Subject: Drone for removing hornet nests

We are a pest control firm. Our people still climb ladders in protective suits to reach hornet nests under eaves, and we want to stop that. Please design a remotely piloted drone with guarded rotors that carries a vacuum and sucks hornets and nest paper from the nest. We need about ten a year for our own crews. It is a mid-priced professional tool.

The nests are up to 350 mm across. The middle of the intake must lie at least 300 mm ahead of the rotor guards and 450 mm above the blades. Hornets and comb pieces up to 20 mm across must pass. The machine must carry 0.3 kg of catch plus 0.1 kg of paper hanging at the intake, and hold at least a quarter of a litre. The catch must come off shut in. The crew must be able to see from the ground whether material is moving or stuck, and the pilot wants a video picture of the target.

For our van, it may be at most 900 mm wide, 1,350 mm long and 900 mm high. One person lifts it, so it may weigh at most 5 kg empty.

Our ground generator gives 380 V DC at up to 7 A through a 5.2 mm tether with two cores and an earth. We rate the machine at 1,250 W in a hover with suction on and nothing caught. If the supply fails, it needs two minutes to come down under power. The pilot's stop command must cut every drive, and there must be a way to make the machine safe before anyone touches it.

It works outdoors in dry weather at 0 to 40 °C. It will brush against walls, push into a nest with 10 N, sometimes suck itself fast and have to back off, and touch down at 0.5 m/s. A snagged tether may pull with 100 N without damaging it.

---

**What the nest and the tether demand**

The estimated mass is 4.3 kg. With 0.4 kg of payload the machine weighs 4.7 × 9.81 = 46 N. The load cases are:
- 10 N pushing back on the intake
- the suction force when the mouth is blocked
- 100 N on the tether
- touchdown at 0.5 m/s, taken as 400 N: 0.59 J absorbed in about 3 mm of give

**Design decisions**

1. **Four rotors in touching rings.** Within 900 mm, six guards in a touching hexagon would be at most 330 mm across. With 35 mm from guard to blade tip, they give 0.32 m² of disc. Four guards of 450 mm would give 0.45 m², and more disc means less hover power. I take 400 mm rings and stock 13 inch propellers: 0.34 m² and 800 mm of width.

2. **No arms.** Motors on arms would need guards with supports of their own. Here four ribs rise from each ring to a hub, and the motor hangs under it, so the guard is also the arm. Rings and ribs are 6061 tube, 12 x 1. The blade tips clear the ribs by about 15 mm. A wall meets the ring before it meets the blades, but fingers and twigs can pass between the ribs. A mesh would take the hover past 1,250 W, so the crew's instructions have the pilot keep clear of twigs and hold the stop on while anyone is within reach. Whether guards open to fingers will do has to be asked of the buyer, and stays open until then.

3. **Vacuum above the rotors.** From an underslung vacuum, a 32 mm pipe would find a gap between the front rings only about 280 mm ahead of the centre, and would then have to climb past the blades. On top, the pipe starts above them. The 94 mm body lies over the 70 mm gap between left and right discs and shades 12 mm of each.

4. **A fixed nozzle.** A powered joint would add mass far ahead of the rotors, and the pilot can aim the whole aircraft. The pipe rises at 10°, turns through 30° and ends at 40°, facing the underside of a nest. The mouth's centre lies 350 mm ahead of the guards and 545 mm above the blades. A 10 N push about 0.5 m above the centre of mass costs each rotor about 6 N, up or down. They hover loaded at 11.5 N and reach 24 N.

5. **All the air passes through the catch bottle.** Catching in the main barrel would mean opening it among live hornets. Instead a chute feeds a bottle through a silicone flap, and the air returns through a foam-covered screen to the fan. The screen is the bottle's lid, so a 30° twist takes the bottle off with its lid on. A clear feed tube behind two windows shows what is moving.

6. **A throat narrower than the pipe.** The trumpet narrows to 22 mm and the pipe's bore is 30 mm, so oversize pieces stop where they can be reached. With the flap at 55° the passage there is about 24 mm, so a stiff piece of 24 to 28 mm could pass a 28 mm throat and still stick at the flap. There it would hold the flap open for live hornets. 22 mm lies midway between that passage and the 20 mm pieces. The step back to the pipe's bore costs ((30 / 22)² - 1)² = 0.7 of a velocity head in the pipe; the loss of air flow has to be measured.

7. **A mixed-flow fan.** It is rated at 1.4 m³/min and 3.2 kPa. That is 33 m/s in the 30 mm bore and about five velocity heads for the whole path, where a thrust fan would stall. The air power is 75 W. The motor's rated 0.055 N m at 36,000 rpm is 207 W, so the impeller needs 36% efficiency.

8. **The stuck mouth.** 3 kPa over a 115 mm opening is 31 N. An M3 screw therefore pins the trumpet to its tube. The pull passes 122 mm from the nozzle's socket: 3.8 N m, or 5 MPa in the 32 x 1 PVC tube. A touchdown at 400 N / 4.7 kg = 85 m/s² bends the tube more, by an estimated 11 N m or 15 MPa.

9. **Unwelded skids.** At touchdown each leg takes 100 N at 122 mm from its cross tube: 12.2 N m over 88 mm³ is 139 MPa. Tube in the T6 temper yields at about 240 MPa and bears that, but tube softened by welding, to about 115 MPa, would not. Each skid is therefore one bent tube, pinned in two welded 16 mm cross tubes. Those see about 83 MPa at their pin holes.

10. **A 26 V bus with an idle reserve.** One 2,500 W converter feeds everything. Full throttle takes 4 × 20.5 + 12 = 94 A, or 2,444 W. 26 V lies above a full six-cell pack's 25.2 V, so the reserve joins through an ideal diode and gives current only when the converter fails or reaches its limit. Behind both supplies the power board has two main switches in series, so one still cuts the drives if the other fails closed. Before arming, the board closes each alone and keeps both open if the drives' bus comes alive. Each switch is four 40 V transistors of 1 mΩ side by side, taken as 1.6 mΩ when hot. That makes 94² × 0.0004 = 3.5 W of heat per switch at full throttle and 50² × 0.0004 = 1 W in a hover, which the board's copper spreads; its temperature is to be tested.

**Torque at the drives**

| Drive | Needs | Has |
|---|---|---|
| Rotor, loaded hover | 0.43 × 11.5 / 24 = 0.21 N m | 0.4 rated |
| Rotor, full thrust | 20.5 A × 0.021 = 0.43 N m | 0.55 peak, for short bursts |
| Suction | 75 W of air | 207 W at the shaft |

All five are direct drives, without reducers. Each rotor motor runs on two ball bearings.

**Making ten a year**

No part repays a mould or press tool at this volume.
- Rings, ribs, struts and skids: bent tube, notched or drilled in jigs. The struts are 6061-T4, for their 25 mm bends.
- Motor hubs: turned 6061, drilled in a jig.
- Deck, front tie, saddles, tray, plug panel: laser-cut 5052, folded where needed. The deck's edges are brushed round, because motor leads pass under them.
- Caps, barrel, bottle, screen, elbow, cuffs, trumpet: printed ASA, which stands sunlight. O-ring grooves have 45° flanks, so they print without support.
- Suction tubes: sawn PVC. Windows: polycarbonate, cut flat and bent hot.
- Power board: four layers of 3 oz copper, varnished.
- Bought: motors, propellers, fan, converter, battery, speed controllers, radios, camera, connectors.

**Leads near the blades**

- Phase wires run over one rib per guard and are tied at crown, foot and deck, so no free length reaches a blade.
- The tether hangs by a braided grip from a bar between the rear rings. From there to its plug it is slack.
- Arming key, converter and reserve use three plug sizes, so none fits another's socket.

**Assembly and service**

1. Weld ribs, hubs and rings into four guards, then join them to deck and front tie on a flat jig.
2. Weld on cross tubes, tether anchor, struts and saddles. Drill the cross tubes, coat, then pin in the skids.
3. Fit the motors and avionics. Build the tray and hang it under the deck.
4. Lay and tie the leads.
5. Build the vacuum, with the fan going in from behind. Screw it to its saddles, then add bottle, nozzle and trumpet.
6. Check rotation and failsafes, then fit the propellers.

In service the bottle twists off, and its lid and foam pull out for cleaning without tools.

**Check against the brief**

| Target | Verdict |
|---|---|
| 900 x 1,350 x 900 mm | Met: 800 wide, 1,189 long, 808 high |
| 5 kg empty | 4.3 kg estimated; to be weighed |
| Intake 300 ahead, 450 above | Met: 350 and 545 mm. With the mouth at its far side, a 350 mm nest still lies 350 - 175 - 175 × cos 40° = 41 mm ahead of the guards |
| 20 mm pieces pass | Met by size: 22 mm at the throat, about 24 mm at the flap. Transport of wet comb to be tested |
| 0.3 + 0.1 kg payload | Met by thrust: 96 N against 46 N, before the weight of the hanging tether |
| Quarter of a litre | Met by volume: about 0.32 litre round the lid. How full it gets before comb blocks the flap or the foam is to be tested |
| Catch comes off shut | Not yet shown: flap and lid shut the bottle, but a long piece can still lie in the flap and hold it open; to be tested with live insects. A cap that closes the lid's spout as the bottle comes off has to be worked out before release |
| Material visible | A window of 80 x 44 mm on each side; the view past the guards from the ground is to be tested |
| Video of the target | Missed on the last stretch: the trumpet hides the aim point, and the pilot aims by eye. The camera must move up beside the trumpet, clear of its lip, at the cost of a longer lead; its mount there and the lead's way down past the blades have to be worked out |
| 380 V, 7 A | Met in a hover: 2,660 W available. At its full 2,500 W the converter must reach 94% efficiency; to be tested |
| 1,250 W in a hover | Estimated at the limit, without margin; to be tested |
| Two minutes on reserve | Met by calculation for a warm pack: 73 Wh at an estimated 1,350 W with the catch is 3.2 minutes, or 2.6 with a fifth held back. Not shown at 0 °C, where a pack gives less: the lowest pack temperature for arming has to be found by test and set |
| Stop and safe handling | Met by design: the stop opens two main switches in series behind both supplies, and so does pulling the key; both to be tested. If one fails closed, the other still cuts the drives; if both do, the drives stay live until both supplies are unplugged |
| Dry, 0 to 40 °C | Converter cooling at 40 °C to be tested |
| Brushing against walls | The rings meet a wall before the blades do; to be tested |
| 10 N push, backing off | Strong enough by calculation at 3 kPa, with 5 MPa in a PVC tube that bears about 50 MPa; the fan's pressure with the mouth blocked, and pulling free in flight, are to be tested |
| Touchdown at 0.5 m/s | 139 MPa in the skids, and 83 MPa in the cross tubes close to their welds; drop test to follow |
| 100 N tether snag | Missed in flight: the anchor holds, with 7 MPa in its bar and at most 50 N × 54 mm / 88 mm³ = 31 MPa in the rings, against about 115 MPa at a weld, but the rotors cannot |
| Mid-priced | Not costed |

One weakness remains with the tether. It pulls 254 mm behind the centre, so about 22 N of steady pull already brings the loaded aircraft's rear rotors to full thrust. Each newton costs a rear rotor 0.25 + 254 / 800 = 0.57 N, so while the nozzle pushes with 10 N, (24 - 11.5 - 6) / 0.57 = 11 N is enough. A 100 N snag leaves the anchor whole but brings the aircraft down. The tether must therefore part at the anchor, cores and all, well below 11 N but above its own hanging weight, and leave the descent to the reserve; the setting, and how the 380 V is cut first, have to be worked out.

The model that follows does not yet have the cap for the lid's spout or the changes to camera and tether. Without them and the instructions on twigs and reach, no machine may be released to a crew.

design.py (build123d, millimetres) builds the pieces and their assembly, and ends with product, the parts list, where each made piece names the folder of its shop programs. Its other words: bodies: what moves as one, the first standing still; joins: how the copies of a body hold; joints: a tree, each at 0 in the pose drawn; cables: drawn only; order: each copy with the way it comes from, and how far; show: about six seconds of the product at work; limbs: a latch, tab or flap that bends as part of its piece; yearly: how many are made in a year; spec: the ratings, loads, sizes and flows of such a product; drives: what moves each axis; tools: tool points with their payload; balances: it walks, flies, swims or balances. Part 1 of 3:

FILE: design.py
"""Hornet nest vacuum drone: a guarded quadcopter with a vacuum on its back. The nose is +x."""

from math import acos, asin, atan, atan2, cos, degrees, hypot, pi, radians, sin, tan

from build123d import *


# Guards: 6061 tube, welded and coated white
TUBE, TUBE_WALL, BEND_R = 12, 1, 50
ROTOR_PITCH = 400
ROTOR = ROTOR_PITCH / 2
RING_R, RING_Z = ROTOR - TUBE / 2, 196
RIB_RISE, RIB_ANGLE, RIB_START, RIBS = 62, 72, 19, 4
NOTCH, NOTCH_STOP = 12.1, 3  # a notched tube ends this far short of the axis of the one it meets
VENT, RING_VENT_ANGLE = 3, 45  # lets the welding gas out of closed tubes
HUB_D, HUB_H, HUB_WALL, HUB_FLOOR, HUB_RIB_Z, HUB_OPENING, HUB_CHAMFER = 48, 19, 2.5, 2.5, 10, 10, 0.5
HUB_Z = RING_Z + RIB_RISE - HUB_RIB_Z
M3_CLEAR, M4_CLEAR = 3.4, 4.5

# Deck and front tie
SHEET = 1.5
DECK_TOP = RING_Z - TUBE / 2
DECK_Z = DECK_TOP - SHEET
DECK_REAR, DECK_FRONT, DECK_SIDE, DECK_LAP, DECK_CORNER = 162, 124, 112, 4, 3
DECK_WINDOW_X, DECK_WINDOW_D = -80, 26
GROMMET_HOLE, GROMMET_BORE, GROMMET_D, GROMMET_LIP = 16, 12, 21, 2
GROMMETS = [(-44, 0), (8, -68), (90, 0), (8, 68)]
TIE_X, TIE_W, TIE_T, TIE_GAP = 332, 30, 3, 0.1

# Landing gear: each skid is one unwelded tube, whose ends are pinned in two thick cross tubes
CROSS_D, CROSS_WALL, CROSS_BORE, CROSS_LENGTH, CROSS_LEAD_IN = 16, 2, 12.2, 90, 0.5
CROSS_Z = DECK_Z - CROSS_D / 2
SKID_TRACK, SKID_LENGTH, SKID_SPLAY, SKID_RAKE = 334, 328, 25, 15
SKID_END_Y, SKID_PIN_Y = 1, 12
SKID_SLANT = (CROSS_Z - TUBE / 2) / cos(radians(SKID_SPLAY))
CROSS_X = SKID_LENGTH / 2 - SKID_SLANT * tan(radians(SKID_RAKE))
SKID_PINS = [(end * CROSS_X, side * SKID_PIN_Y) for end in (1, -1) for side in (1, -1)]

# Trestles that carry the vacuum
LEG_TUBE, LEG_BEND_R, LEG_SLOPE, LEG_LEAN, LEG_PLUMB = 10, 25, 25, 8, 24
LEG_WALL = 2
LEG_TOP_Y, LEG_FOOT_Y = 18, 72
SADDLE_L, SADDLE_W, SADDLE_T, SADDLE_CORNER, SADDLE_SCREWS, SADDLE_SLOT = 40, 54, 2, 6, 20, 3
FRONT_SADDLE_X, FRONT_SADDLE_RISE = 146, 206
REAR_SADDLE_X, REAR_SADDLE_RISE = -187, 122  # ahead of its struts, so that the bayonet passes behind it
TONGUE_L, TONGUE_W = 73, 22
PAD_L, PAD_W, FRONT_PAD_H, REAR_PAD_H = 36, 20, 26, 34  # each ends within its cap
REAR_PAD_AHEAD = 9  # of its saddle's middle, so that a key passes the ribs below
M4_INSERT, M3_INSERT, INSERT_ROOM = (5, 6), (4, 4), 1  # diameter of the hole, length

# Rotor motor 4012 and its 13 x 4.4 inch propeller
MOTOR_D, MOTOR_H, MOTOR_BASE, MOTOR_BASE_T, MOTOR_PCD = 45, 28, 40, 4, 25
STATOR_D, STATOR_STACK, STATOR_COILS, BEARING_TUBE, MOTOR_SHAFT = 40, 12, 12, 16, 8
SEAT_D, SEAT_H, PILOT_D, PILOT_H, PROP_SCREWS = 18, 2.5, 4, 5, 12  # propeller seat: 4 mm pilot, two M3 at 12 mm
PROP_PITCH, PROP_HUB_D, PROP_HUB_H, PROP_ROOT_TWIST, PROP_ANGLE = 112, 22, 6, 18, 75
PROP_CHORDS = [(9, 11, 4), (24, 20, 3.4), (50, 30, 3), (80, 30, 2.6), (110, 25, 2.1), (140, 18, 1.5), (158, 12, 1.1), (165, 6, 0.8)]  # radius, chord, thickness
PROP_Z = HUB_Z - MOTOR_H - PROP_HUB_H / 2
DISC_D, DISC_T = 20, 2

# Vacuum: z runs forward along its axis from the fan's seat, x points down
VACUUM_X, VACUUM_RISE, VACUUM_TILT, VACUUM_LENGTH = -230, 208, 15, 344
CAP_D, BARREL_D, SHELL, PLAY = 94, 90, 1.6, 0.25
BARREL_BORE = BARREL_D - 2 * SHELL
TAIL_D, TAIL_L, REAR_CAP_L, FRONT_CAP_L, NOSE_R, CAP_LAP, CAP_SCREW_IN = 76, 35, 110, 66, 16, 18, 8
FRONT_CAP_Z = VACUUM_LENGTH - FRONT_CAP_L
BARREL_Z = REAR_CAP_L - CAP_LAP
BARREL_L = FRONT_CAP_Z + CAP_LAP - BARREL_Z
SCREW_BOSS_D, SCREW_BOSS_H, INSERT_SINK, PILOT_22, CLEAR_22 = 9, 4, 0.2, 1.7, 2.4
CORD, GLAND, GROOVE_FLOOR, SEAL_LEAD_IN = 2.5, 1.95, 1.3, (0.7, 2)  # O-rings are squeezed 22% in V grooves, which print without support
BARREL_SEAL, BARREL_SEAL_IN, NECK_SEAL, TUBE_SEAL, SOCKET_SEAL_IN = 86, 4.3, 42, 31, 30  # bores of the O-rings, and their places
WINDOW_Z, WINDOW_L, WINDOW_W, WINDOW_CORNER, WINDOW_ANGLE = 169, 80, 44, 4, 73  # the angle is from straight down
PANE_T, PANE_L, PANE_ARC, PANE_GLUE = 1, 90, 76, 0.05
FAN_BORE, FAN_STOP_D = 70, 62
# All the air passes through the bottle: in by the feed tube and the chute, out by the hood round the chute
FEED_DROP, FEED_SOCKET_D, FEED_SOCKET_L, FEED_SEAL_IN, FEED_END_PLAY, DUCT_R = 21.5, 39.2, 10, 4, 0.5, 35
CHUTE_DROP, CHUTE_KNEE, CHUTE_WEB_L, HOOD_D = 52, 36, 84, 60
BOTTLE_DROP, BOTTLE_Z, BOTTLE_ANGLE = 68.5, -31, 26
BOTTLE_D, BOTTLE_L, BOTTLE_NECK_D, BOTTLE_MOUTH, BOTTLE_SHOULDER, BOTTLE_HEEL, BOTTLE_HEEL_R, BOTTLE_WALL = 80, 124, 64, 59, 10, 18, 26, 1.2
BAYONET_D, BAYONET_L, BAYONET_FLOOR, BAYONET_FLARE, BAYONET_PIN, BAYONET_Z, BAYONET_TURN, BAYONET_DETENT, BAYONET_PLAY = 70, 24, 2, 10, 4, 17, 30, 0.6, 0.35
GASKET_T, GASKET_SET, GASKET_CRUSH = 3, 2, 1  # thickness free and squeezed, and how far the rim is pressed in
CHUTE_SEAT_D, RETURN_D = 36, 57  # the air returns between these, from one gasket to the other
SCREEN_D, SCREEN_L, SCREEN_HEAD, SCREEN_PLUG, SCREEN_END_T = 52, 60, 10, 22, 2  # the screen is the bottle's lid; lengths from the bayonet's floor
SCREEN_SLOT, SCREEN_SLOT_Z, SCREEN_SLOT_L, SCREEN_SLOTS, SCREEN_SEAL, SCREEN_SEAL_Z = 2, 27, 29, 32, 55, 16
FILTER_T, FILTER_L = 3, 33
FLAP_T, FLAP_D, FLAP_HINGE, FLAP_NECK, FLAP_SCREW, FLAP_OPEN, STRIP_T, STRIP_R, FLAP_BOSS_D, FLAP_BOSS_H = 2, 35, 15.6, 22, (19, 6), 55, 1, 23.5, 7.5, 9

# Ducted fan, 64 mm, with a mixed-flow impeller
DUCT_D, DUCT_BORE, DUCT_REAR, DUCT_FRONT = 69, 65, -32, 24
EAR_Y, EAR_D, EAR_T, DAMPER_HOLE, DAMPER_BORE, DAMPER_D, DAMPER_LIP = 42, 10, 1.5, 6, 4, 9, 1.5
POD_D, POD_REAR, POD_FRONT, POD_WALL, FAN_VANES = 31, -54, -4, 1.2, 4
FAN_BELL_D, FAN_BELL_REAR, FAN_BELL_FRONT, FAN_SHAFT = 28, -72, -43, 4
IMPELLER_D, IMPELLER_HUB, IMPELLER_EYE, IMPELLER_NOSE, IMPELLER_GAP = 64, 53, 45, 14, 0.5  # tip and hub where the air leaves, and where it enters
IMPELLER_REAR, IMPELLER_L, IMPELLER_SHAFT_L, IMPELLER_BLADES, IMPELLER_WRAP = -3, 22, 12, 7, 150  # the blades' tips rise from 13 degrees at the eye to 25

# Inlet and nozzle: 32 x 1 suction tube
NECK_DROP, NECK_Z, NECK_D, NECK_BORE, NECK_RUN, NECK_TURN, NECK_R = 67, 110, 50, 46, 44, 40, 35
LEVEL_ANGLE, ELBOW_ANGLE, ELBOW_R = 10, 30, 150
PIPE, PIPE_WALL, PIPE_PLAY = 32, 1, 0.2
PIPE_BORE = PIPE - 2 * PIPE_WALL
DUCT_WALL_D = PIPE_BORE + 2 * SHELL  # the printed ducts keep the tube's bore
COLLAR_D, COLLAR_L, SOCKET_OUT, SOCKET_IN, SOCKET_DEPTH, SOCKET_SCREW_IN, SOCKET_FLATS = 39, 12, 18, 20, 34, 6, 53
SEAM = 0.15  # room for the layer steps on the neck's slanted faces
TUBE_PIN_Z, TUBE_CHAMFER = SOCKET_DEPTH - SOCKET_OUT - SOCKET_SCREW_IN, (0.5, 1.5)
LEVEL_RUN, RISING_RUN = 204, 227
ELBOW_D, ELBOW_LAND = 38, 30
CUFF_D, CUFF_L, CUFF_ENDS = 41, 78, (38, 36)  # bulged; its ends at the elbow and on the tube
TRUMPET_SOCKET, TRUMPET_WALL, TRUMPET_RIM_D, TRUMPET_RIM_T = 30, 1.6, 41, 4
TRUMPET_NECK_D, TRUMPET_LIP_D, TRUMPET_LIP_T = 36, 121, 3
TRUMPET_THROAT = 22
TRUMPET_FLARE = [(19, 34), (23.5, 62), (31, 92), (42, 122), (53, 147), (59, 160)]  # outside radius, length
TRUMPET_SEAL_IN, TRUMPET_PIN_Z, TRUMPET_BOSS = 4, 20, 21  # an O-ring seals the trumpet, and a screw on the left pins it to the tube
LEVEL_TUBE_L = SOCKET_DEPTH + LEVEL_RUN - ELBOW_LAND
RISING_TUBE_L = RISING_RUN + TRUMPET_SOCKET - ELBOW_LAND
FEED_TUBE_L = FRONT_CAP_Z - REAR_CAP_L + 2 * (FEED_SOCKET_L - FEED_END_PLAY)
FAN_STOP = DUCT_FRONT + GASKET_SET

# Tray and what it carries
POST_FLATS, POST_L, POST_X, POST_Y = 5.5, 35, 93, 21
TRAY_TOP = DECK_Z - POST_L
TRAY_Z = TRAY_TOP - SHEET
TRAY_L, TRAY_W, TRAY_LIP, SHEET_BEND_R = 200, 116, 11, 1.5
TRAY_WAY = (-78, 2, 12, 40)  # x, y, length, width of the opening for the main leads
WAY_CORNER, TRIM_T, TRIM_LIP = 5, 1, 1.8
PACK_L, PACK_W, PACK_H, PACK_X, PACK_Y = 137, 44, 45, 4, 28
SHOE_T, SHOE_W, SHOE_LIP = 2, 36, 10
STRAP_X, STRAP_W, STRAP_T, STRAP_SLOT = 22, 16, 1.2, 2.6
CONVERTER_L, CONVERTER_W, CONVERTER_H, CONVERTER_Y = 140, 44, 48, -31
CONVERTER_FINS, CONVERTER_FIN_T, CONVERTER_FIN_H = 14, 1, 20
COOLER, COOLER_T, COOLER_BORE, COOLER_HUB, COOLER_BLADES, COOLER_X = 40, 10, 37.4, 21, 7, 22  # two 40 mm fans blow up into the fins, and hold them 24 K over the air at 66 W
COOLER_SCREWS = [(x * (COOLER_X + 16), y * 16) for x in (-1, 1) for y in (-1, 1)]  # the outer holes of each fan's 32 mm square
BRAKE_L, BRAKE_W, BRAKE_H, BRAKE_FOOT, BRAKE_FOOT_T, BRAKE_OVER_LUGS, BRAKE_X, BRAKE_Y = 27, 13.5, 14, 8, 2.5, 51, 74, -8  # aluminium-clad 25 W resistor
BRAKE_SCREWS = [(-9.15, 9.9), (9.15, -9.9)]  # its two feet, 18.3 x 19.8
CONVERTER_SCREWS = [(x, y) for x in (-48, 48) for y in (-15, 15)]  # a key reaches them between board and speed controllers
CONVERTER_OUT_Y, CONVERTER_OUT_Z, INLET_Y, INLET_Z, INLET_D, INLET_L, TETHER_PLUG_D, TETHER_PLUG_L = 11, -28, -10, -16, 12, 4, 16, 22
ESC_L, ESC_W, ESC_H, ESC_X, ESC_Y, ESC_FINS, ESC_TIE_X = 40, 22, 11, 72, 36, 5, 10
ZIP_W, ZIP_T, ZIP_HEAD, ZIP_SLOT, ZIP_PLACES = 2.5, 1, 4.6, (4, 2), (78, 136)  # cable ties
RING_TIE_X, RING_TIE_DROP, DECK_TIE_X, DECK_TIE_W = ROTOR + 16, 6.5, -128, 5  # they keep tether, camera lead and suction lead from the blades
FOOT_TIE_RISE, STRUT_TIE_RISE, LEAD_TIE_X, LEAD_TIE_Y = 24, 105, 14, 102  # no lead is free for long enough to reach a blade
PANEL_X, PANEL_Y, PANEL_W, PANEL_DROP, PANEL_FOOT, PANEL_TOP = -110, 18, 46, 96, 23, 14
PANEL_T, PANEL_BEND_R = 3, 3  # bears the 60 N that a plug takes to push home
PANEL_LEFT, PANEL_RIGHT, PANEL_CORNER = PANEL_Y + PANEL_W / 2, -POST_Y - 5, 4
XT60, XT120, XT90 = (16, 8, 7.2), (26, 13, 13), (22, 11, 11)  # AMASS plugs: width, height, pitch of the poles
XT_SHROUD, XT_DEPTH, XT_EAR, XT_FLANGE_T, XT_GRIP, XT_CUP = 9, 11, 8, 4, 14, 5
PANEL_SOCKETS = [(XT60, 30), (XT120, 57), (XT90, 84)]  # size and drop for arming key, converter and reserve: no plug fits another's socket
PLUG_GRIP = 0.04  # by which a plug is tight in its socket
XT30_W, XT30_H, XT30_BODY, XT30_NOSE, XT30_POLES, XT30_GRIP = 10, 5, 8, 6, 5, 12  # AMASS XT30PW

# Power board
BOARD_L, BOARD_W, BOARD_T, BOARD_CORNER, BOARD_HOLE = 88, 76, 1.6, 3, 3.2
BOARD_HOLES = [(x, y) for x in (-40, 40) for y in (-34, 34)]
STANDOFF_D, STANDOFF_L = 4.2, 8
BOARD_Z = TRAY_Z + STANDOFF_L
BOARD_TOP = BOARD_Z + BOARD_T
MAIN_PAD_X, MAIN_PAD_Y = -38.5, (15, 4, -7, -18)  # converter + and -, reserve + and -
KEY_PADS, THERMISTOR_PADS, BRAKE_PADS = [(-40, -26), (-35.4, -26)], [(-33, -33), (-28.4, -33)], [(39.5, -25), (39.5, -19)]
MAIN_PAD_HOLE, OUTLET_HOLE, BRAKE_PAD_HOLE = 4.4, 1.9, 2.15
OUTLET_Y = BOARD_W / 2 - XT30_BODY
OUTLETS = [(24, -1), (24, 1), (-8, 1), (-8, -1), (8, -1)]  # x and side: the four rotors, then the suction
SIGNAL_SOCKET_X, SIGNAL_SOCKET_MOUTH, STOP_SOCKET_X, STOP_SOCKET_Y = 40.5, 2.5, -21, -34.5

# Avionics
TAPE_T = 3
CONTROLLER_L, CONTROLLER_W, CONTROLLER_H = 54, 39, 16
CONTROLLER_PORTS = [(-1, -8), (-1, 8), (1, -13), (1, -4.4), (1, 4.4), (1, 13)]  # end and y of each JST-GH socket
GH_W, GH_H, GH_IN, GH_OUT, STOP_W = 7, 4, 4, 3, 3.75  # JST-GH plug, and the stop's with two poles
RECEIVER, RECEIVER_AT = (48, 26, 15), (-30, -52)
VIDEO, VIDEO_AT = (40, 28, 16), (42, -50)
RADIO_TIES = [(-24, RECEIVER_AT[1], RECEIVER[1]), (36, VIDEO_AT[1], VIDEO[1])]  # x, y and width of what each holds
ANTENNA_Y, ANTENNA_D, ANTENNA_L, ANTENNA_HEAD, WHIP_D, WHIP_L = 96, 9, 78, (16, 18), 1.2, 30  # they hang in free air, outside and below the tray
SMA_D, SMA_PITCH, SMA_HOLE, SMA_FLATS, SMA_NUT_T, SMA_L, SMA_IN, SMA_FERRULE = 6.35, 0.706, 6.5, 8, 2, 11, 5, (3.2, 9)  # SMA bulkhead socket, 1/4-36
SUCTION_RECEIVER, SUCTION_RECEIVER_X, SUCTION_ESC_X = (22, 13, 5), -150, -136
MAST_X, MAST_H, MAST_D, MAST_FOOT, MAST_FOOT_T, MAST_SCREWS, MAST_TOP = 58, 82, 12, (16, 54), 5, 42, 34
PUCK_D, PUCK_H = 54, 14
CAMERA, CAMERA_LENS, CAMERA_LENS_L, CAMERA_RISE, CAMERA_TILT = 19, 14, 9, 22, 50  # 19 mm micro camera case
BRACKET_L, BRACKET_T, BRACKET_FOOT_T, BRACKET_W, BRACKET_SCREWS = 14, 2.4, 3.6, 44, 35
CLIP_X, CLIP_W, CLIP_T, CLIP_REACH, CLIP_END, CLIP_BORE, TETHER_D = -152, 10, 1.2, 10.5, 15.5, 5, 5.2
TETHER_X = -250
ANCHOR_X, ANCHOR_D = TETHER_X - 3.5, 10  # the bar between the rear rings that takes the tether's pull
GRIP_W, GRIP_T, GRIP_DROP, GRIP_L, GRIP_WALL = 5, 1.2, 52, 70, 0.8  # the braided grip that tightens on the tether as it is pulled, and its band
INLINE_X, INLINE_RISE, INLINE_LEAN, INLINE_L = -176, 52, 36, 22  # the plug pair in the suction's lead
PHASE_D, MAIN_D, BRANCH_D, BRAKE_LEAD_D, SIGNAL_D = 4, 5.5, 3, 2.2, 1.6

BASE = (Align.CENTER, Align.CENTER, Align.MIN)
HANG = (Align.CENTER, Align.CENTER, Align.MAX)


def sind(angle):
    return sin(radians(angle))


def cosd(angle):
    return cos(radians(angle))


def tand(angle):
    return tan(radians(angle))


def leg_sizes(saddle_x, rise, rib_x, lean):
    """A trestle leg in its own plane, from the rib's axis to the saddle: the corners of its path, and its heading in plan."""
    run, height = hypot(rib_x - saddle_x, LEG_FOOT_Y - LEG_TOP_Y), rise - SADDLE_T - RIB_RISE
    neck = height - LEG_PLUMB if lean else height
    knee = (run - neck * tand(lean)) / (1 - tand(LEG_SLOPE) * tand(lean))
    corners = [(0, 0), (knee, knee * tand(LEG_SLOPE)), (run, neck)] + ([(run, height)] if lean else [])
    return corners, degrees(atan((rib_x - saddle_x) / (LEG_FOOT_Y - LEG_TOP_Y)))


RIB_PATH = [(RIB_START, 0), (RING_R - RIB_RISE / tand(RIB_ANGLE), 0), (RING_R - NOTCH_STOP * cosd(RIB_ANGLE), NOTCH_STOP * sind(RIB_ANGLE) - RIB_RISE)]
SKID_LEG = [(CROSS_X, SKID_END_Y, CROSS_Z), (CROSS_X, SKID_TRACK / 2 - SKID_SLANT * sind(SKID_SPLAY), CROSS_Z), (SKID_LENGTH / 2, SKID_TRACK / 2, TUBE / 2)]
SKID_PATH = SKID_LEG + [(-x, y, z) for x, y, z in reversed(SKID_LEG)]
ANCHOR_SKEW = degrees(asin((-ANCHOR_X - ROTOR) / RING_R))  # of the rear rings, where the anchor meets them
ANCHOR_SPAN = 2 * (ROTOR - RING_R * cosd(ANCHOR_SKEW))
FRONT_LEG_PATH, FRONT_LEG_SKEW = leg_sizes(FRONT_SADDLE_X, FRONT_SADDLE_RISE, ROTOR, LEG_LEAN)
REAR_LEG_PATH, _ = leg_sizes(-ROTOR, REAR_SADDLE_RISE, -ROTOR, 0)

# Frames along the air's way
VACUUM = Pos(VACUUM_X, 0, RING_Z + VACUUM_RISE) * Rot(0, 90 - VACUUM_TILT, 0)
FRONT_CAP = VACUUM * Pos(0, 0, FRONT_CAP_Z)
NECK = Pos(NECK_DROP, 0, NECK_Z) * Rot(0, VACUUM_TILT - LEVEL_ANGLE, 0)
BAYONET = Pos(BOTTLE_DROP, 0, BOTTLE_Z) * Rot(0, 180 - BOTTLE_ANGLE, 0)
SOCKET = FRONT_CAP * NECK * Pos(0, 0, SOCKET_OUT)
ELBOW = SOCKET * Pos(0, 0, LEVEL_RUN)
ELBOW_END = Pos(-ELBOW_R, 0, 0) * Rot(0, -ELBOW_ANGLE, 0) * Pos(ELBOW_R, 0, 0)
TRUMPET = ELBOW * ELBOW_END * Pos(0, 0, RISING_RUN)
FRONT_SADDLE = Pos(FRONT_SADDLE_X, 0, RING_Z + FRONT_SADDLE_RISE)
REAR_SADDLE = Pos(REAR_SADDLE_X, 0, RING_Z + REAR_SADDLE_RISE)
REAR_PAD = REAR_SADDLE * Pos(REAR_PAD_AHEAD, 0, 0)
SIDES = [Rot(0, 0, side * WINDOW_ANGLE) * Rot(0, 90, 0) for side in (-1, 1)]  # z points out through each window


# ---------------------------------------------------------------- airframe

def bent_tube(corners, d, wall, radius):
    with BuildPart() as tube:
        with BuildLine(Plane.XZ) as path:
            FilletPolyline(*corners, radius=radius)
        with BuildSketch(Plane(Vector(corners[0][0], 0, corners[0][1]), x_dir=(0, 1, 0), z_dir=(corners[1][0] - corners[0][0], 0, corners[1][1] - corners[0][1]))):
            Circle(d / 2)
            Circle(d / 2 - wall, mode=Mode.SUBTRACT)
        sweep(path=path.line)
    return tube.part


def sleeve(outside, bore, length):
    with BuildPart() as tube:
        with BuildSketch():
            Circle(outside / 2)
            Circle(bore / 2, mode=Mode.SUBTRACT)
        extrude(amount=length)
    return tube.part


def make_guard_ring():
    with BuildPart() as ring:
        Torus(RING_R, TUBE / 2)
        Torus(RING_R, TUBE / 2 - TUBE_WALL, mode=Mode.SUBTRACT)
        with Locations((RING_R, 0, 0)):
            Cylinder(VENT / 2, TUBE, align=HANG, mode=Mode.SUBTRACT)
    return ring.part


def make_guard_rib():
    with BuildPart() as rib:
        add(bent_tube(RIB_PATH, TUBE, TUBE_WALL, BEND_R))
        with Locations((RING_R, 0, -RIB_RISE)):
            Cylinder(NOTCH / 2, 2 * TUBE, rotation=(90, 0, 0), mode=Mode.SUBTRACT)  # sits on the ring
    return rib.part


def make_motor_hub():
    with BuildPart() as hub:
        Cylinder(HUB_D / 2, HUB_H, align=BASE)
        with Locations((0, 0, HUB_FLOOR)):
            Cylinder(HUB_D / 2 - HUB_WALL, HUB_H, align=BASE, mode=Mode.SUBTRACT)
        chamfer(hub.faces().sort_by(Axis.Z)[-1].outer_wire().edges(), HUB_CHAMFER)
        Cylinder(HUB_OPENING / 2, HUB_H, mode=Mode.SUBTRACT)  # clears the motor's circlip
        with PolarLocations(MOTOR_PCD / 2, 4, 45):  # motor base: four M3 on a 25 mm circle
            Cylinder(M3_CLEAR / 2, HUB_H, mode=Mode.SUBTRACT)
        with Locations((0, 0, HUB_RIB_Z)):
            with PolarLocations(HUB_D / 2, RIBS):
                Cylinder(NOTCH / 2, TUBE, rotation=(0, 90, 0), mode=Mode.SUBTRACT)
    return hub.part


def make_deck():
    with BuildPart() as deck:
        with BuildSketch() as plan:
            with Locations(((DECK_FRONT - DECK_REAR) / 2, 0)):
                Rectangle(DECK_FRONT + DECK_REAR, 2 * DECK_SIDE)
            with GridLocations(ROTOR_PITCH, ROTOR_PITCH, 2, 2):
                Circle(RING_R - DECK_LAP, mode=Mode.SUBTRACT)
            fillet(plan.vertices(), DECK_CORNER)
            with Locations((DECK_WINDOW_X, 0)):
                Circle(DECK_WINDOW_D / 2, mode=Mode.SUBTRACT)
            with GridLocations(0, 2 * ANTENNA_Y, 1, 2):
                Circle(SMA_HOLE / 2, mode=Mode.SUBTRACT)
            with Locations(*GROMMETS):
                Circle(GROMMET_HOLE / 2, mode=Mode.SUBTRACT)
            with GridLocations(2 * POST_X, 2 * POST_Y, 2, 2):
                Circle(M3_CLEAR / 2, mode=Mode.SUBTRACT)
            with Locations((MAST_X, -MAST_SCREWS / 2), (MAST_X, MAST_SCREWS / 2), *SKID_PINS):
                Circle(M3_CLEAR / 2, mode=Mode.SUBTRACT)
            with Locations((CLIP_X, 0)):
                Circle(M4_CLEAR / 2, mode=Mode.SUBTRACT)
            with Locations(*((x, y + side * (width + ZIP_T) / 2) for x, y, width in [(DECK_TIE_X, 0, DECK_TIE_W), *RADIO_TIES] for side in (-1, 1))):
                SlotOverall(ZIP_SLOT[0] + 1, ZIP_SLOT[1], mode=Mode.SUBTRACT)
            with GridLocations(2 * LEAD_TIE_X, 2 * LEAD_TIE_Y, 2, 2):
                with GridLocations(DECK_TIE_W + ZIP_T, 0, 2, 1):
                    SlotOverall(ZIP_SLOT[0] + 1, ZIP_SLOT[1], rotation=90, mode=Mode.SUBTRACT)
        extrude(amount=SHEET)
    return deck.part


def make_front_tie():
    with BuildPart() as tie:
        with BuildSketch():
            Rectangle(TIE_W, ROTOR)
            with Locations((ROTOR - TIE_X, -ROTOR), (ROTOR - TIE_X, ROTOR)):
                Circle(RING_R + TUBE / 2 + TIE_GAP, mode=Mode.SUBTRACT)
            with GridLocations(0, BRACKET_SCREWS, 1, 2):
                Circle(M3_CLEAR / 2, mode=Mode.SUBTRACT)
        extrude(amount=TIE_T)
    return tie.part


def make_tether_anchor():
    with BuildPart() as anchor:
        Cylinder(ANCHOR_D / 2, ANCHOR_SPAN - 2 * NOTCH_STOP, rotation=(90, 0, 0))
        with Locations(*(Pos(0, side * ANCHOR_SPAN / 2, 0) * Rot(0, 0, -side * ANCHOR_SKEW) for side in (-1, 1))):
            Cylinder(NOTCH / 2, 2 * TUBE, rotation=(0, 90, 0), mode=Mode.SUBTRACT)  # sits on a ring
    return anchor.part


def make_cross_tube():
    with BuildPart() as tube:
        add(sleeve(CROSS_D, CROSS_BORE, CROSS_LENGTH))
        chamfer(tube.edges().filter_by(GeomType.CIRCLE).sort_by(SortBy.RADIUS)[:2], CROSS_LEAD_IN)
        with Locations(*((0, 0, CROSS_LENGTH / 2 + side * SKID_PIN_Y) for side in (-1, 1))):
            Cylinder(M3_CLEAR / 2, 2 * CROSS_D, rotation=(90, 0, 0), mode=Mode.SUBTRACT)
    return tube.part


def make_skid():
    """The left one, where it stands on the floor."""
    with BuildPart() as skid:
        with BuildLine() as path:
            FilletPolyline(*SKID_PATH, radius=BEND_R)
        with BuildSketch(Plane(SKID_PATH[0], x_dir=(0, 0, 1), z_dir=(0, 1, 0))):
            Circle(TUBE / 2)
            Circle(TUBE / 2 - TUBE_WALL, mode=Mode.SUBTRACT)
        sweep(path=path.line)
        with Locations((-CROSS_X, SKID_PIN_Y, CROSS_Z), (CROSS_X, SKID_PIN_Y, CROSS_Z)):
            Cylinder(M3_CLEAR / 2, 2 * TUBE, mode=Mode.SUBTRACT)
    return skid.part


def trestle_leg(corners, skew):
    with BuildPart() as leg:
        add(bent_tube(corners, LEG_TUBE, LEG_WALL, LEG_BEND_R))
        with Locations(Rot(0, 0, skew)):
            Cylinder(NOTCH / 2, 6 * TUBE, rotation=(0, 90, 0), mode=Mode.SUBTRACT)  # sits on a rib
        with Locations((corners[-1][0], 0, corners[-1][1] - LEG_TUBE)):
            Cylinder(VENT / 2, LEG_TUBE, rotation=(0, 90, 0), align=BASE, mode=Mode.SUBTRACT)
    return leg.part


def make_left_front_strut():
    return trestle_leg(FRONT_LEG_PATH, FRONT_LEG_SKEW)


def make_right_front_strut():
    with BuildPart() as leg:
        add(make_left_front_strut())
        mirror(about=Plane.XZ, mode=Mode.REPLACE)
    return leg.part


def make_rear_strut():
    return trestle_leg(REAR_LEG_PATH, 0)


def make_front_saddle():
    with BuildPart() as saddle:
        with BuildSketch():
            RectangleRounded(SADDLE_L, SADDLE_W, SADDLE_CORNER)
            with GridLocations(SADDLE_SCREWS, 0, 2, 1):
                SlotCenterToCenter(SADDLE_SLOT, M4_CLEAR, mode=Mode.SUBTRACT)  # takes up the weldment's scatter
        extrude(amount=SADDLE_T)
    return saddle.part


def make_rear_saddle():
    with BuildPart() as saddle:
        with BuildSketch() as plan:
            RectangleRounded(SADDLE_L, SADDLE_W, SADDLE_CORNER)
            Rectangle(TONGUE_L, TONGUE_W, align=(Align.MIN, Align.CENTER))  # carries the fan's controller and receiver
            fillet([v for v in plan.vertices() if abs(v.Y) < TONGUE_W / 2 + 0.1], DECK_CORNER)
            with Locations((REAR_PAD_AHEAD, 0)):
                with GridLocations(SADDLE_SCREWS, 0, 2, 1):
                    Circle(M4_CLEAR / 2, mode=Mode.SUBTRACT)
        extrude(amount=SADDLE_T)
    return saddle.part


# ---------------------------------------------------------------- rotors

def make_motor_base():
    with BuildPart() as base:
        with BuildSketch():
            Circle(MOTOR_BASE / 2)
            with PolarLocations(MOTOR_BASE / 2, 4, 45):
                Circle(MOTOR_BASE / 6, mode=Mode.SUBTRACT)  # open between the four arms
        extrude(amount=MOTOR_BASE_T)
        Cylinder(BEARING_TUBE / 2, MOTOR_H - 2 * SEAT_H, align=BASE)
        with PolarLocations(MOTOR_PCD / 2, 4):
            Cylinder(1.5, MOTOR_H, mode=Mode.SUBTRACT)
        Cylinder(MOTOR_SHAFT / 2 + 0.05, MOTOR_H, align=BASE, mode=Mode.SUBTRACT)
    return base.part


def wound_stator(d, bore, stack, heads, coils):
    with BuildPart() as stator:
        Cylinder(d / 2, stack)  # the steel teeth's tips
        Cylinder(d / 2 - 1, stack + 2 * heads)  # the coils stand out at both ends
        Cylinder(bore / 2, 2 * stack, mode=Mode.SUBTRACT)
        with PolarLocations(d * 0.42, coils):
            Box(d * 0.3, d * 0.04, 2 * stack, mode=Mode.SUBTRACT)
    return stator.part


def make_motor_windings():
    return wound_stator(STATOR_D, BEARING_TUBE, STATOR_STACK, 2.5, STATOR_COILS)


def make_motor_bell():
    crown = MOTOR_H - SEAT_H
    with BuildPart() as bell:
        with BuildSketch(Plane.XY.offset(MOTOR_BASE_T + 0.5)):
            Circle(MOTOR_D / 2)
            Circle(STATOR_D / 2 + 0.25, mode=Mode.SUBTRACT)  # steel ring with its magnets
        extrude(amount=crown - MOTOR_BASE_T - 0.5)
        with BuildSketch(Plane.XY.offset(crown)):
            Circle(MOTOR_D / 2)
            with PolarLocations((SEAT_D + STATOR_D) / 4, 6, 30):
                RectangleRounded(9, 9, 2, mode=Mode.SUBTRACT)  # air windows between six spokes
        extrude(amount=-1.5)
        chamfer(bell.edges().group_by(Axis.Z)[-1].sort_by(SortBy.LENGTH)[-1], 0.6)
        with Locations((0, 0, MOTOR_H)):
            Cylinder(SEAT_D / 2, SEAT_H + 2, align=HANG)
            Cylinder(MOTOR_SHAFT / 2, MOTOR_H - 0.5, align=HANG)
            Cylinder(PILOT_D / 2, PILOT_H, align=BASE)
            with GridLocations(PROP_SCREWS, 0, 2, 1):
                Cylinder(1.5, SEAT_H + 2, align=HANG, mode=Mode.SUBTRACT)
        chamfer(bell.edges().group_by(Axis.Z)[-1], 0.4)
    return bell.part


def propeller(hand):
    """Two blades that lift when they turn anticlockwise (hand 1) or clockwise (hand -1), seen from above."""
    with BuildPart() as prop:
        for radius, chord, thickness in PROP_CHORDS:
            twist = hand * min(degrees(atan(PROP_PITCH / (2 * pi * radius))), PROP_ROOT_TWIST)
            with BuildSketch(Plane.YZ.offset(radius).rotated((twist, 0, 0))):
                with BuildLine():
                    nose, tail = (hand * chord / 2, 0), (-hand * chord / 2, 0)
                    Spline(nose, (hand * chord / 6, 0.75 * thickness), tail, tangents=((0, 1), (-hand, -0.25)))
                    Spline(tail, (hand * chord / 6, -0.25 * thickness), nose, tangents=((hand, -0.08), (0, 1)))
                make_face()
        blade = loft()
        add(blade.rotate(Axis.Z, 180))
        Cylinder(PROP_HUB_D / 2, PROP_HUB_H)
        Hole(PILOT_D / 2 + 0.05)
        with GridLocations(PROP_SCREWS, 0, 2, 1):
            Hole(M3_CLEAR / 2)
    return prop.part


def make_propeller_ccw():
    return propeller(1)


def make_propeller_cw():
    return propeller(-1)


def make_clamp_disc():
    with BuildPart() as disc:
        with BuildSketch():
            Circle(DISC_D / 2)
            with GridLocations(PROP_SCREWS, 0, 2, 1):
                Circle(M3_CLEAR / 2, mode=Mode.SUBTRACT)
        extrude(amount=DISC_T)
    return disc.part


# ---------------------------------------------------------------- vacuum

def duct(corners, d, radius):
    """A round bar along a path in the XZ plane: the outside or the bore of an air way."""
    with BuildPart() as bar:
        with BuildLine(Plane.XZ) as path:
            FilletPolyline(*corners, radius=radius)
        with BuildSketch(Plane(Vector(corners[0][0], 0, corners[0][1]), x_dir=(0, 1, 0), z_dir=(corners[1][0] - corners[0][0], 0, corners[1][1] - corners[0][1]))):
            Circle(d / 2)
        sweep(path=path.line)
    return bar.part


def seal_groove(face, outward, z):
    """The groove of an O-ring that seals on the radius `face`, which lies outward (1) or inward (-1) of it."""
    root = face - outward * GLAND
    with BuildPart() as groove:
        with BuildSketch(Plane.XZ):
            with Locations(((root + face) / 2, z)):
                Trapezoid(GROOVE_FLOOR + 2 * GLAND, GLAND, 45, rotation=90 * outward)
        revolve(axis=Axis.Z)
    return groove.part


def saddle_pad(height):
    """The flat foot by which a cap stands on its saddle, with holes for two M4 inserts."""
    with BuildPart() as pad:
        with BuildSketch():
            RectangleRounded(PAD_L, PAD_W, 4)
        extrude(amount=height)
        with GridLocations(SADDLE_SCREWS, 0, 2, 1):
            Cylinder(M4_INSERT[0] / 2, M4_INSERT[1] + INSERT_ROOM, align=BASE, mode=Mode.SUBTRACT)
    return pad.part


def feed_socket():
    """The outside and the bore of a socket for the feed tube; z = 0 is its mouth, in the plane of a cap's rim."""
    bore, step = PIPE / 2 + PIPE_PLAY, (FEED_SOCKET_D - DUCT_WALL_D) / 2
    with BuildPart() as outside:
        with BuildSketch(Plane.XZ):
            Polygon((0, 0), (FEED_SOCKET_D / 2, 0), (FEED_SOCKET_D / 2, FEED_SOCKET_L), (DUCT_WALL_D / 2 - 1, FEED_SOCKET_L + step + 1), (0, FEED_SOCKET_L + step + 1), align=None)
        revolve(axis=Axis.Z)
    with BuildPart() as inside:
        with BuildSketch(Plane.XZ):
            Polygon((0, 0), (bore + 0.6, 0), (bore, 0.6), (bore, FEED_SOCKET_L), (0, FEED_SOCKET_L), align=None)
        revolve(axis=Axis.Z)
        add(seal_groove(PIPE / 2, -1, FEED_SEAL_IN))
    return outside.part, inside.part


def bayonet_slot():
    """The way of one of the bottle's pins: in from the mouth, round, and back into its detent."""
    width = BAYONET_PIN + 2 * BAYONET_PLAY
    with BuildPart() as slot:
        with BuildSketch(Plane.XZ):
            with Locations((BAYONET_D / 2, BAYONET_Z + BAYONET_PIN / 2 - BAYONET_DETENT)):
                Rectangle(BAYONET_D / 4, width, align=(Align.CENTER, Align.MAX))
        revolve(axis=Axis.Z, revolution_arc=BAYONET_TURN)
        with BuildSketch(Plane.YZ.offset(BOTTLE_NECK_D / 2 - 2)):
            with Locations((0, BAYONET_Z + BAYONET_PIN / 2 - (width + 1) / 2)):
                SlotOverall(width + 1, width, rotation=90)
        extrude(amount=BAYONET_D / 4)
        with Locations(Rot(0, 0, BAYONET_TURN) * Pos(BAYONET_D / 2, 0, BAYONET_Z + BAYONET_PIN / 2 - BAYONET_DETENT - width)):
            Box(BAYONET_D / 4, width, BAYONET_L, align=BASE)
    return slot.part


def make_rear_cap():
    seat, bore, fan = BARREL_D / 2 + PLAY, BARREL_BORE / 2, FAN_BORE / 2
    funnel = FAN_STOP + 1 - FAN_STOP_D / 2  # z less the radius, all along the 45 degree funnel before the fan
    hood = [(BOTTLE_DROP, BOTTLE_Z), (CHUTE_DROP, BOTTLE_Z + (BOTTLE_DROP - CHUTE_DROP) / tand(BOTTLE_ANGLE)), (CHUTE_DROP, CHUTE_KNEE), (FEED_DROP, CHUTE_KNEE + CHUTE_DROP - FEED_DROP)]
    chute = [*hood, (FEED_DROP, REAR_CAP_L)]
    socket, socket_bore = feed_socket()
    mouth, flare = Pos(FEED_DROP, 0, REAR_CAP_L) * Rot(180, 0, 0), -BAYONET_FLOOR - BAYONET_FLARE
    with BuildPart() as fan_wall:  # parts the fan's seat from the hood
        with BuildSketch(Plane.XZ):
            Polygon((0, 2 * DUCT_REAR), (fan + SHELL, 2 * DUCT_REAR), (fan + SHELL, funnel + fan + SHELL), (0, funnel + fan + SHELL), align=None)
        revolve(axis=Axis.Z)
    with BuildPart() as way_back:
        add(duct(hood, HOOD_D - 2 * SHELL, DUCT_R))
        add(fan_wall.part, mode=Mode.SUBTRACT)
    with BuildPart() as web:  # stands the chute on the hood's floor
        with BuildSketch(Plane.XZ):
            Polygon((CHUTE_DROP, 0), (CAP_D, 0), (CAP_D, CHUTE_WEB_L), (FEED_DROP, CHUTE_WEB_L), *hood[:1:-1], align=None)
        extrude(amount=SHELL / 2, both=True)
        add(duct(hood, HOOD_D - SHELL, DUCT_R), mode=Mode.INTERSECT)
    with BuildPart() as cap:
        with BuildSketch(Plane.XZ) as outside:
            Polygon((0, 0), (TAIL_D / 2, 0), (CAP_D / 2, TAIL_L), (CAP_D / 2, REAR_CAP_L), (0, REAR_CAP_L), align=None)
            fillet([v for v in outside.vertices() if abs(v.Y - TAIL_L) < 0.1], CAP_D / 3)
        revolve(axis=Axis.Z)
        add(duct(hood, HOOD_D, DUCT_R))
        with Locations(BAYONET * Pos(0, 0, flare)):
            Cone(HOOD_D / 2 - 0.5, BAYONET_D / 2, BAYONET_FLARE, align=BASE)
        with Locations(BAYONET * Pos(0, 0, -BAYONET_FLOOR)):
            Cylinder(BAYONET_D / 2, BAYONET_FLOOR + BAYONET_L, align=BASE)
        with GridLocations(0, 2 * EAR_Y, 1, 2):
            Cylinder(EAR_D / 2 - 0.5, TAIL_L + EAR_D, align=BASE)  # bosses for the fan's ears
            Cylinder(M3_INSERT[0] / 2, M3_INSERT[1] + 2 * INSERT_ROOM, align=BASE, mode=Mode.SUBTRACT)
        with Locations(VACUUM.inverse() * REAR_PAD):
            add(saddle_pad(REAR_PAD_H))
        add(way_back.part, mode=Mode.SUBTRACT)
        with BuildSketch(Plane.XZ):  # room for the fan, stop for its gasket, funnel, seat for the barrel
            Polygon((0, 2 * DUCT_REAR), (fan, 2 * DUCT_REAR), (fan, FAN_STOP), (FAN_STOP_D / 2, FAN_STOP), (FAN_STOP_D / 2, FAN_STOP + 1),
                    (seat, funnel + seat), (seat, BARREL_Z - 3 * SHELL), (bore, BARREL_Z - SHELL), (seat, BARREL_Z + PLAY), (seat, REAR_CAP_L - SEAL_LEAD_IN[1]),
                    (seat + SEAL_LEAD_IN[0], REAR_CAP_L), (0, REAR_CAP_L), align=None)
        revolve(axis=Axis.Z, mode=Mode.SUBTRACT)
        with Locations(BAYONET):
            Cylinder(BOTTLE_NECK_D / 2 + BAYONET_PLAY, BAYONET_L, align=BASE, mode=Mode.SUBTRACT)
            Cylinder(CHUTE_SEAT_D / 2, BAYONET_FLOOR, align=HANG)  # seat of the inner gasket
        with Locations(BAYONET * Pos(0, 0, -BAYONET_FLOOR)):
            Cone(DUCT_WALL_D / 2 - 1, CHUTE_SEAT_D / 2, BAYONET_FLARE, align=HANG)
        add(web.part)
        add(duct(chute, DUCT_WALL_D, DUCT_R))
        with Locations(mouth):
            add(socket)
            add(socket_bore, mode=Mode.SUBTRACT)
        add(duct(chute, PIPE_BORE, DUCT_R), mode=Mode.SUBTRACT)
        with Locations(*(BAYONET * Rot(0, 0, angle) for angle in (90, 270))):
            add(bayonet_slot(), mode=Mode.SUBTRACT)
        with Locations(*(Pos(0, 0, REAR_CAP_L - CAP_SCREW_IN) * side * Pos(0, 0, bore) for side in SIDES)):
            Cylinder(M3_CLEAR / 2, CAP_D / 2, align=BASE, mode=Mode.SUBTRACT)
    return cap.part


def make_barrel():
    outside, bore, band = BARREL_D / 2, BARREL_BORE / 2, BARREL_D / 2 + PLAY - GLAND - SHELL
    end = [(bore, 2 * BARREL_SEAL_IN + 2), (band, 2 * BARREL_SEAL_IN - 1), (band, bore - band), (bore, 0), (outside - 0.4, 0), (outside, 0.4)]  # thickened under its O-ring
    with BuildPart() as barrel:
        with BuildSketch(Plane.XZ):
            Polygon(*end, *((r, BARREL_L - z) for r, z in reversed(end)), align=None)
        revolve(axis=Axis.Z)
        with Locations(*(Pos(0, 0, z) * side * Pos(0, 0, BARREL_D / 2 - 1) for side in SIDES for z in (CAP_LAP - CAP_SCREW_IN, BARREL_L - CAP_LAP + CAP_SCREW_IN))):
            Cone(SCREW_BOSS_D / 3, SCREW_BOSS_D / 3 + SCREW_BOSS_H + 1, SCREW_BOSS_H + 1, align=HANG)
            Cylinder(M3_INSERT[0] / 2, 4 * SCREW_BOSS_H, mode=Mode.SUBTRACT)
        for z in (BARREL_SEAL_IN, BARREL_L - BARREL_SEAL_IN):
            add(seal_groove(outside + PLAY, 1, z), mode=Mode.SUBTRACT)
        for side in SIDES:
            with BuildSketch(Plane(Pos(0, 0, WINDOW_Z - BARREL_Z) * side * Pos(0, 0, BARREL_D / 3))):
                RectangleRounded(WINDOW_L, WINDOW_W, WINDOW_CORNER)
            extrude(amount=BARREL_D / 3, mode=Mode.SUBTRACT)
    return barrel.part


def make_window():
    with BuildPart() as pane:
        with BuildSketch(Plane.XZ):
            with Locations((BARREL_BORE / 2 - PANE_GLUE - PANE_T / 2, 0)):
                Rectangle(PANE_T, PANE_L)
        revolve(axis=Axis.Z, revolution_arc=PANE_ARC)
    return pane.part


def make_front_cap():
    seat, bore = BARREL_D / 2 + PLAY, BARREL_BORE / 2
    neck = [(0, 0), (0, -NECK_RUN), (-NECK_RUN * 1.5 * sind(NECK_TURN), -NECK_RUN * (1 + 1.5 * cosd(NECK_TURN)))]
    floor, funnel = NECK * Pos(0, 0, -SOCKET_IN - 2 * SEAM), (NECK_BORE - PIPE_BORE) / 2 + 1
    start, knee = floor.position, (NECK * Pos(0, 0, -NECK_RUN)).position
    feed = [(start.X, start.Z), (knee.X, knee.Z), (FEED_DROP, knee.Z - (knee.X - FEED_DROP) / tand(NECK_TURN + VACUUM_TILT - LEVEL_ANGLE)), (FEED_DROP, 0)]
    socket, socket_bore = feed_socket()
    with BuildPart() as cap:
        Cylinder(CAP_D / 2, FRONT_CAP_L, align=BASE)
        fillet(cap.edges().sort_by(Axis.Z)[-1], NOSE_R)
        with Locations(NECK):
            add(duct(neck, NECK_D, NECK_R))
        with Locations(NECK * Pos(0, 0, -SOCKET_SCREW_IN)):
            Cylinder(SCREW_BOSS_D / 2, SOCKET_FLATS, rotation=(90, 0, 0))  # flats for the socket's screws
            Cylinder(M3_CLEAR / 2, SOCKET_FLATS, rotation=(90, 0, 0), mode=Mode.SUBTRACT)
        with Locations(FRONT_CAP.inverse() * FRONT_SADDLE):
            add(saddle_pad(FRONT_PAD_H))
        with BuildSketch(Plane.XZ) as inside:
            Polygon((0, 0), (seat + SEAL_LEAD_IN[0], 0), (seat, SEAL_LEAD_IN[1]), (seat, CAP_LAP - PLAY), (bore, CAP_LAP + SHELL), (seat, CAP_LAP + 3 * SHELL), (seat, FRONT_CAP_L - 2), (0, FRONT_CAP_L - 2), align=None)
            fillet(inside.vertices().group_by(Axis.Y)[-1].sort_by(Axis.X)[-1], NOSE_R - 2)
        revolve(axis=Axis.Z, mode=Mode.SUBTRACT)
        with Locations(NECK):
            add(duct(neck, NECK_BORE, NECK_R), mode=Mode.SUBTRACT)
            Cone(NECK_BORE / 2 - SEAL_LEAD_IN[0], NECK_BORE / 2 + SEAL_LEAD_IN[0], 2 * SEAL_LEAD_IN[1], align=HANG, mode=Mode.SUBTRACT)
        with Locations(floor):
            Cone(PIPE_BORE / 2, NECK_BORE / 2 + 1, funnel, align=HANG)  # shuts the neck round the duct to the feed tube
        add(duct(feed, DUCT_WALL_D, DUCT_R))
        with Locations((FEED_DROP, 0, 0)):
            add(socket)
            add(socket_bore, mode=Mode.SUBTRACT)
        add(duct(feed, PIPE_BORE, DUCT_R), mode=Mode.SUBTRACT)
        with Locations(*(Pos(0, 0, CAP_SCREW_IN) * side * Pos(0, 0, bore) for side in SIDES)):
            Cylinder(M3_CLEAR / 2, CAP_D / 2, align=BASE, mode=Mode.SUBTRACT)
    return cap.part


def make_inlet_socket():
    bore, spigot, seat = PIPE / 2 + PIPE_PLAY, NECK_BORE / 2 - PLAY, -SOCKET_OUT - SOCKET_IN
    with BuildPart() as socket:
        with BuildSketch(Plane.XZ):
            Polygon((0, 0), (COLLAR_D / 2, 0), (COLLAR_D / 2, -COLLAR_L), (NECK_D / 2, 0.6 - SOCKET_OUT), (NECK_D / 2, SEAM - SOCKET_OUT), (spigot, SEAM - SOCKET_OUT), (spigot, seat + 0.5), (spigot - 0.5, seat), (0, seat), align=None)
        revolve(axis=Axis.Z)
        with BuildSketch(Plane.XZ):  # the tube stops on a shoulder
            Polygon((0, 0), (bore + 0.6, 0), (bore, -0.6), (bore, -SOCKET_DEPTH), (PIPE_BORE / 2, -SOCKET_DEPTH), (PIPE_BORE / 2, seat), (0, seat), align=None)
        revolve(axis=Axis.Z, mode=Mode.SUBTRACT)
        add(seal_groove(NECK_BORE / 2, 1, -SOCKET_SEAL_IN), mode=Mode.SUBTRACT)  # both seals lie inboard of the screws
        add(seal_groove(PIPE / 2, -1, -SOCKET_SEAL_IN), mode=Mode.SUBTRACT)
        with Locations(*(Pos(0, 0, -SOCKET_OUT - SOCKET_SCREW_IN) * Rot(angle, 0, 0) for angle in (-90, 90))):
            Cylinder(M3_INSERT[0] / 2, NECK_D / 2, align=BASE, mode=Mode.SUBTRACT)
    return socket.part


def flap_root():
    """The part of the flap that is pinched, and the strip that pinches it."""
    with BuildSketch() as root:
        Circle(STRIP_R)
        with Locations((-FLAP_HINGE, 0)):
            Rectangle(STRIP_R, FLAP_NECK, align=(Align.MAX, Align.CENTER), mode=Mode.INTERSECT)
        with Locations(*((-FLAP_SCREW[0], side * FLAP_SCREW[1]) for side in (-1, 1))):
            Circle(CLEAR_22 / 2, mode=Mode.SUBTRACT)
    return root.sketch


def make_flap():
    with BuildPart() as flap:
        with BuildSketch():
            Circle(FLAP_D / 2)
            Rectangle(FLAP_HINGE, FLAP_NECK, align=(Align.MAX, Align.CENTER))
            with Locations((-FLAP_HINGE, 0)):
                Rectangle(STRIP_R, FLAP_NECK, align=(Align.MAX, Align.CENTER), mode=Mode.SUBTRACT)
            add(flap_root())
        extrude(amount=FLAP_T)
    return flap.part


def make_flap_strip():
    with BuildPart() as strip:
        extrude(flap_root(), amount=STRIP_T)
    return strip.part

def make_screen():
    """The bottle's lid, which comes off the aircraft with it: a spout that the flap shuts, and slots round it. z = 0 is the bayonet's floor."""
    outer, inner, plug, spout = SCREEN_D / 2, SCREEN_D / 2 - SHELL, BOTTLE_MOUTH / 2 - PLAY, DUCT_WALL_D / 2
    under_seal, floor = BOTTLE_MOUTH / 2 - GLAND - SHELL, SCREEN_L - SCREEN_END_T
    with BuildPart() as screen:
        with BuildSketch(Plane.XZ):
            Polygon((PIPE_BORE / 2, GASKET_SET), (CHUTE_SEAT_D / 2, GASKET_SET), (CHUTE_SEAT_D / 2, GASKET_SET + 1), (spout, GASKET_SET + 3), (spout, floor),
                    (inner, floor), (inner, SCREEN_SLOT_Z - 1), (under_seal, SCREEN_PLUG), (under_seal, SCREEN_HEAD), (RETURN_D / 2, SCREEN_HEAD - 3), (RETURN_D / 2, GASKET_SET),
                    (BOTTLE_NECK_D / 2 - 0.5, GASKET_SET), (BOTTLE_NECK_D / 2, GASKET_SET + 0.5), (BOTTLE_NECK_D / 2, SCREEN_HEAD), (plug, SCREEN_HEAD), (plug, SCREEN_PLUG),
                    (outer, SCREEN_PLUG + plug - outer), (outer, SCREEN_L), (PIPE_BORE / 2, SCREEN_L), align=None)
        revolve(axis=Axis.Z)
        add(seal_groove(BOTTLE_MOUTH / 2, 1, SCREEN_SEAL_Z), mode=Mode.SUBTRACT)
        with Locations((0, 0, SCREEN_SLOT_Z)):
            with PolarLocations(outer, SCREEN_SLOTS):
                Box(3 * SHELL, SCREEN_SLOT, SCREEN_SLOT_L, align=BASE, mode=Mode.SUBTRACT)
        with Locations(*((FLAP_SCREW[0], side * FLAP_SCREW[1], SCREEN_L) for side in (-1, 1))):
            Cylinder(FLAP_BOSS_D / 2, FLAP_BOSS_H, align=HANG)
            Cylinder(PILOT_22 / 2, FLAP_BOSS_H - 1, align=HANG, mode=Mode.SUBTRACT)
    return screen.part


def make_foam_filter():
    return sleeve(SCREEN_D + 2 * FILTER_T, SCREEN_D - 2 * PLAY, FILTER_L)  # stretched over the screen


def make_fan_gasket():
    return sleeve(FAN_BORE + 2 * GASKET_CRUSH, FAN_STOP_D, GASKET_T)  # seals on the bore as well


def make_bottle_gasket():
    return sleeve(BOTTLE_NECK_D, RETURN_D, GASKET_T)


def make_chute_gasket():
    return sleeve(CHUTE_SEAT_D, PIPE_BORE, GASKET_T)


def make_catch_bottle():
    """z = 0 is the floor of its bayonet; the screen's head and the squeezed gasket lie between that and its mouth."""
    body, neck, mouth, shoulder, foot = BOTTLE_D / 2, BOTTLE_NECK_D / 2, BOTTLE_MOUTH / 2, BAYONET_L + 0.5, BOTTLE_D / 2 - BOTTLE_HEEL
    with BuildPart() as bottle:
        with BuildSketch(Plane.XZ) as wall:
            Polygon((mouth, SCREEN_HEAD + SEAL_LEAD_IN[1]), (mouth + SEAL_LEAD_IN[0], SCREEN_HEAD), (neck, SCREEN_HEAD), (neck, shoulder), (body, shoulder + BOTTLE_SHOULDER), (body, BOTTLE_L - 1.1 * BOTTLE_HEEL),
                    (foot, BOTTLE_L), (0, BOTTLE_L), (0, BOTTLE_L - SHELL), (foot - 0.4, BOTTLE_L - SHELL), (body - BOTTLE_WALL, BOTTLE_L - 1.1 * BOTTLE_HEEL - 0.7),
                    (body - BOTTLE_WALL, shoulder + BOTTLE_SHOULDER + 0.6), (mouth, shoulder - 1), align=None)
            fillet([v for v in wall.vertices() if v.X > body - 2 * BOTTLE_WALL and v.Y > BOTTLE_L / 2], BOTTLE_HEEL_R)
            fillet([v for v in wall.vertices() if v.X > body - 2 * BOTTLE_WALL and v.Y < BOTTLE_L / 2], BOTTLE_SHOULDER)
        revolve(axis=Axis.Z)
        with Locations(*(Pos(0, 0, BAYONET_Z) * Rot(angle, 0, 0) * Pos(0, 0, neck - 1) for angle in (-90, 90))):
            Cylinder(BAYONET_PIN / 2, BAYONET_D / 2 - neck + 1, align=BASE)
    return bottle.part


def make_fan_duct():
    with BuildPart() as housing:
        with Locations((0, 0, DUCT_REAR)):
            add(sleeve(DUCT_D, DUCT_BORE, DUCT_FRONT - DUCT_REAR))
            with PolarLocations((POD_D + DUCT_BORE) / 4, FAN_VANES, 45):
                Box((DUCT_BORE - POD_D) / 2 + 1, 1.5, POD_FRONT - DUCT_REAR, align=BASE)
        with BuildSketch(Plane.XZ):  # the shroud over the blades' tips, and the cone behind the hub
            eye = IMPELLER_EYE / 2 + IMPELLER_GAP
            Polygon((DUCT_D / 2, IMPELLER_REAR), (DUCT_D / 2, DUCT_FRONT), (eye + 3, DUCT_FRONT), (eye, DUCT_FRONT - 3), (eye, IMPELLER_REAR + IMPELLER_L), (DUCT_BORE / 2, IMPELLER_REAR), align=None)
            Polygon((0, DUCT_REAR + 4), (POD_D / 2, DUCT_REAR + 4), (IMPELLER_HUB / 2, POD_FRONT - 2), (IMPELLER_HUB / 2, POD_FRONT), (0, POD_FRONT), align=None)
        revolve(axis=Axis.Z)
        with Locations((0, 0, POD_REAR)):
            Cylinder(POD_D / 2, POD_FRONT - POD_REAR, align=BASE)
            Cylinder(POD_D / 2 - POD_WALL, FAN_BELL_FRONT - POD_REAR + 1, align=BASE, mode=Mode.SUBTRACT)
        with Locations((0, 0, FAN_BELL_FRONT + 1)):
            Cylinder(FAN_SHAFT, FAN_BELL_FRONT - FAN_BELL_REAR - 2, align=HANG)  # bearing tube
        Hole(FAN_SHAFT / 2 + 0.05)
        with BuildSketch(Plane.XY.offset(-DAMPER_LIP)):
            SlotCenterToCenter(2 * EAR_Y, EAR_D, rotation=90)
            Circle(DUCT_BORE / 2, mode=Mode.SUBTRACT)
            with GridLocations(0, 2 * EAR_Y, 1, 2):
                Circle(DAMPER_HOLE / 2, mode=Mode.SUBTRACT)
        extrude(amount=-EAR_T)
    return housing.part


def make_fan_windings():
    return wound_stator(FAN_BELL_D - 5, 2 * FAN_SHAFT, 18, 2, 9)


def make_fan_bell():
    with BuildPart() as bell:
        with Locations((0, 0, FAN_BELL_REAR)):
            Cylinder(FAN_BELL_D / 2, FAN_BELL_FRONT - FAN_BELL_REAR, align=BASE)
        chamfer(bell.edges().sort_by(Axis.Z)[0], 1.2)
        with Locations((0, 0, FAN_BELL_REAR + 2)):
            Cylinder(FAN_BELL_D / 2 - 2.25, FAN_BELL_FRONT - FAN_BELL_REAR, align=BASE, mode=Mode.SUBTRACT)
        with Locations((0, 0, FAN_BELL_REAR)):
            with PolarLocations(FAN_BELL_D / 4 + 0.5, 5):
                Cylinder(2.5, 6, mode=Mode.SUBTRACT)  # cooling holes
            Cylinder(FAN_SHAFT / 2, IMPELLER_REAR + IMPELLER_SHAFT_L - FAN_BELL_REAR, align=BASE)
    return bell.part
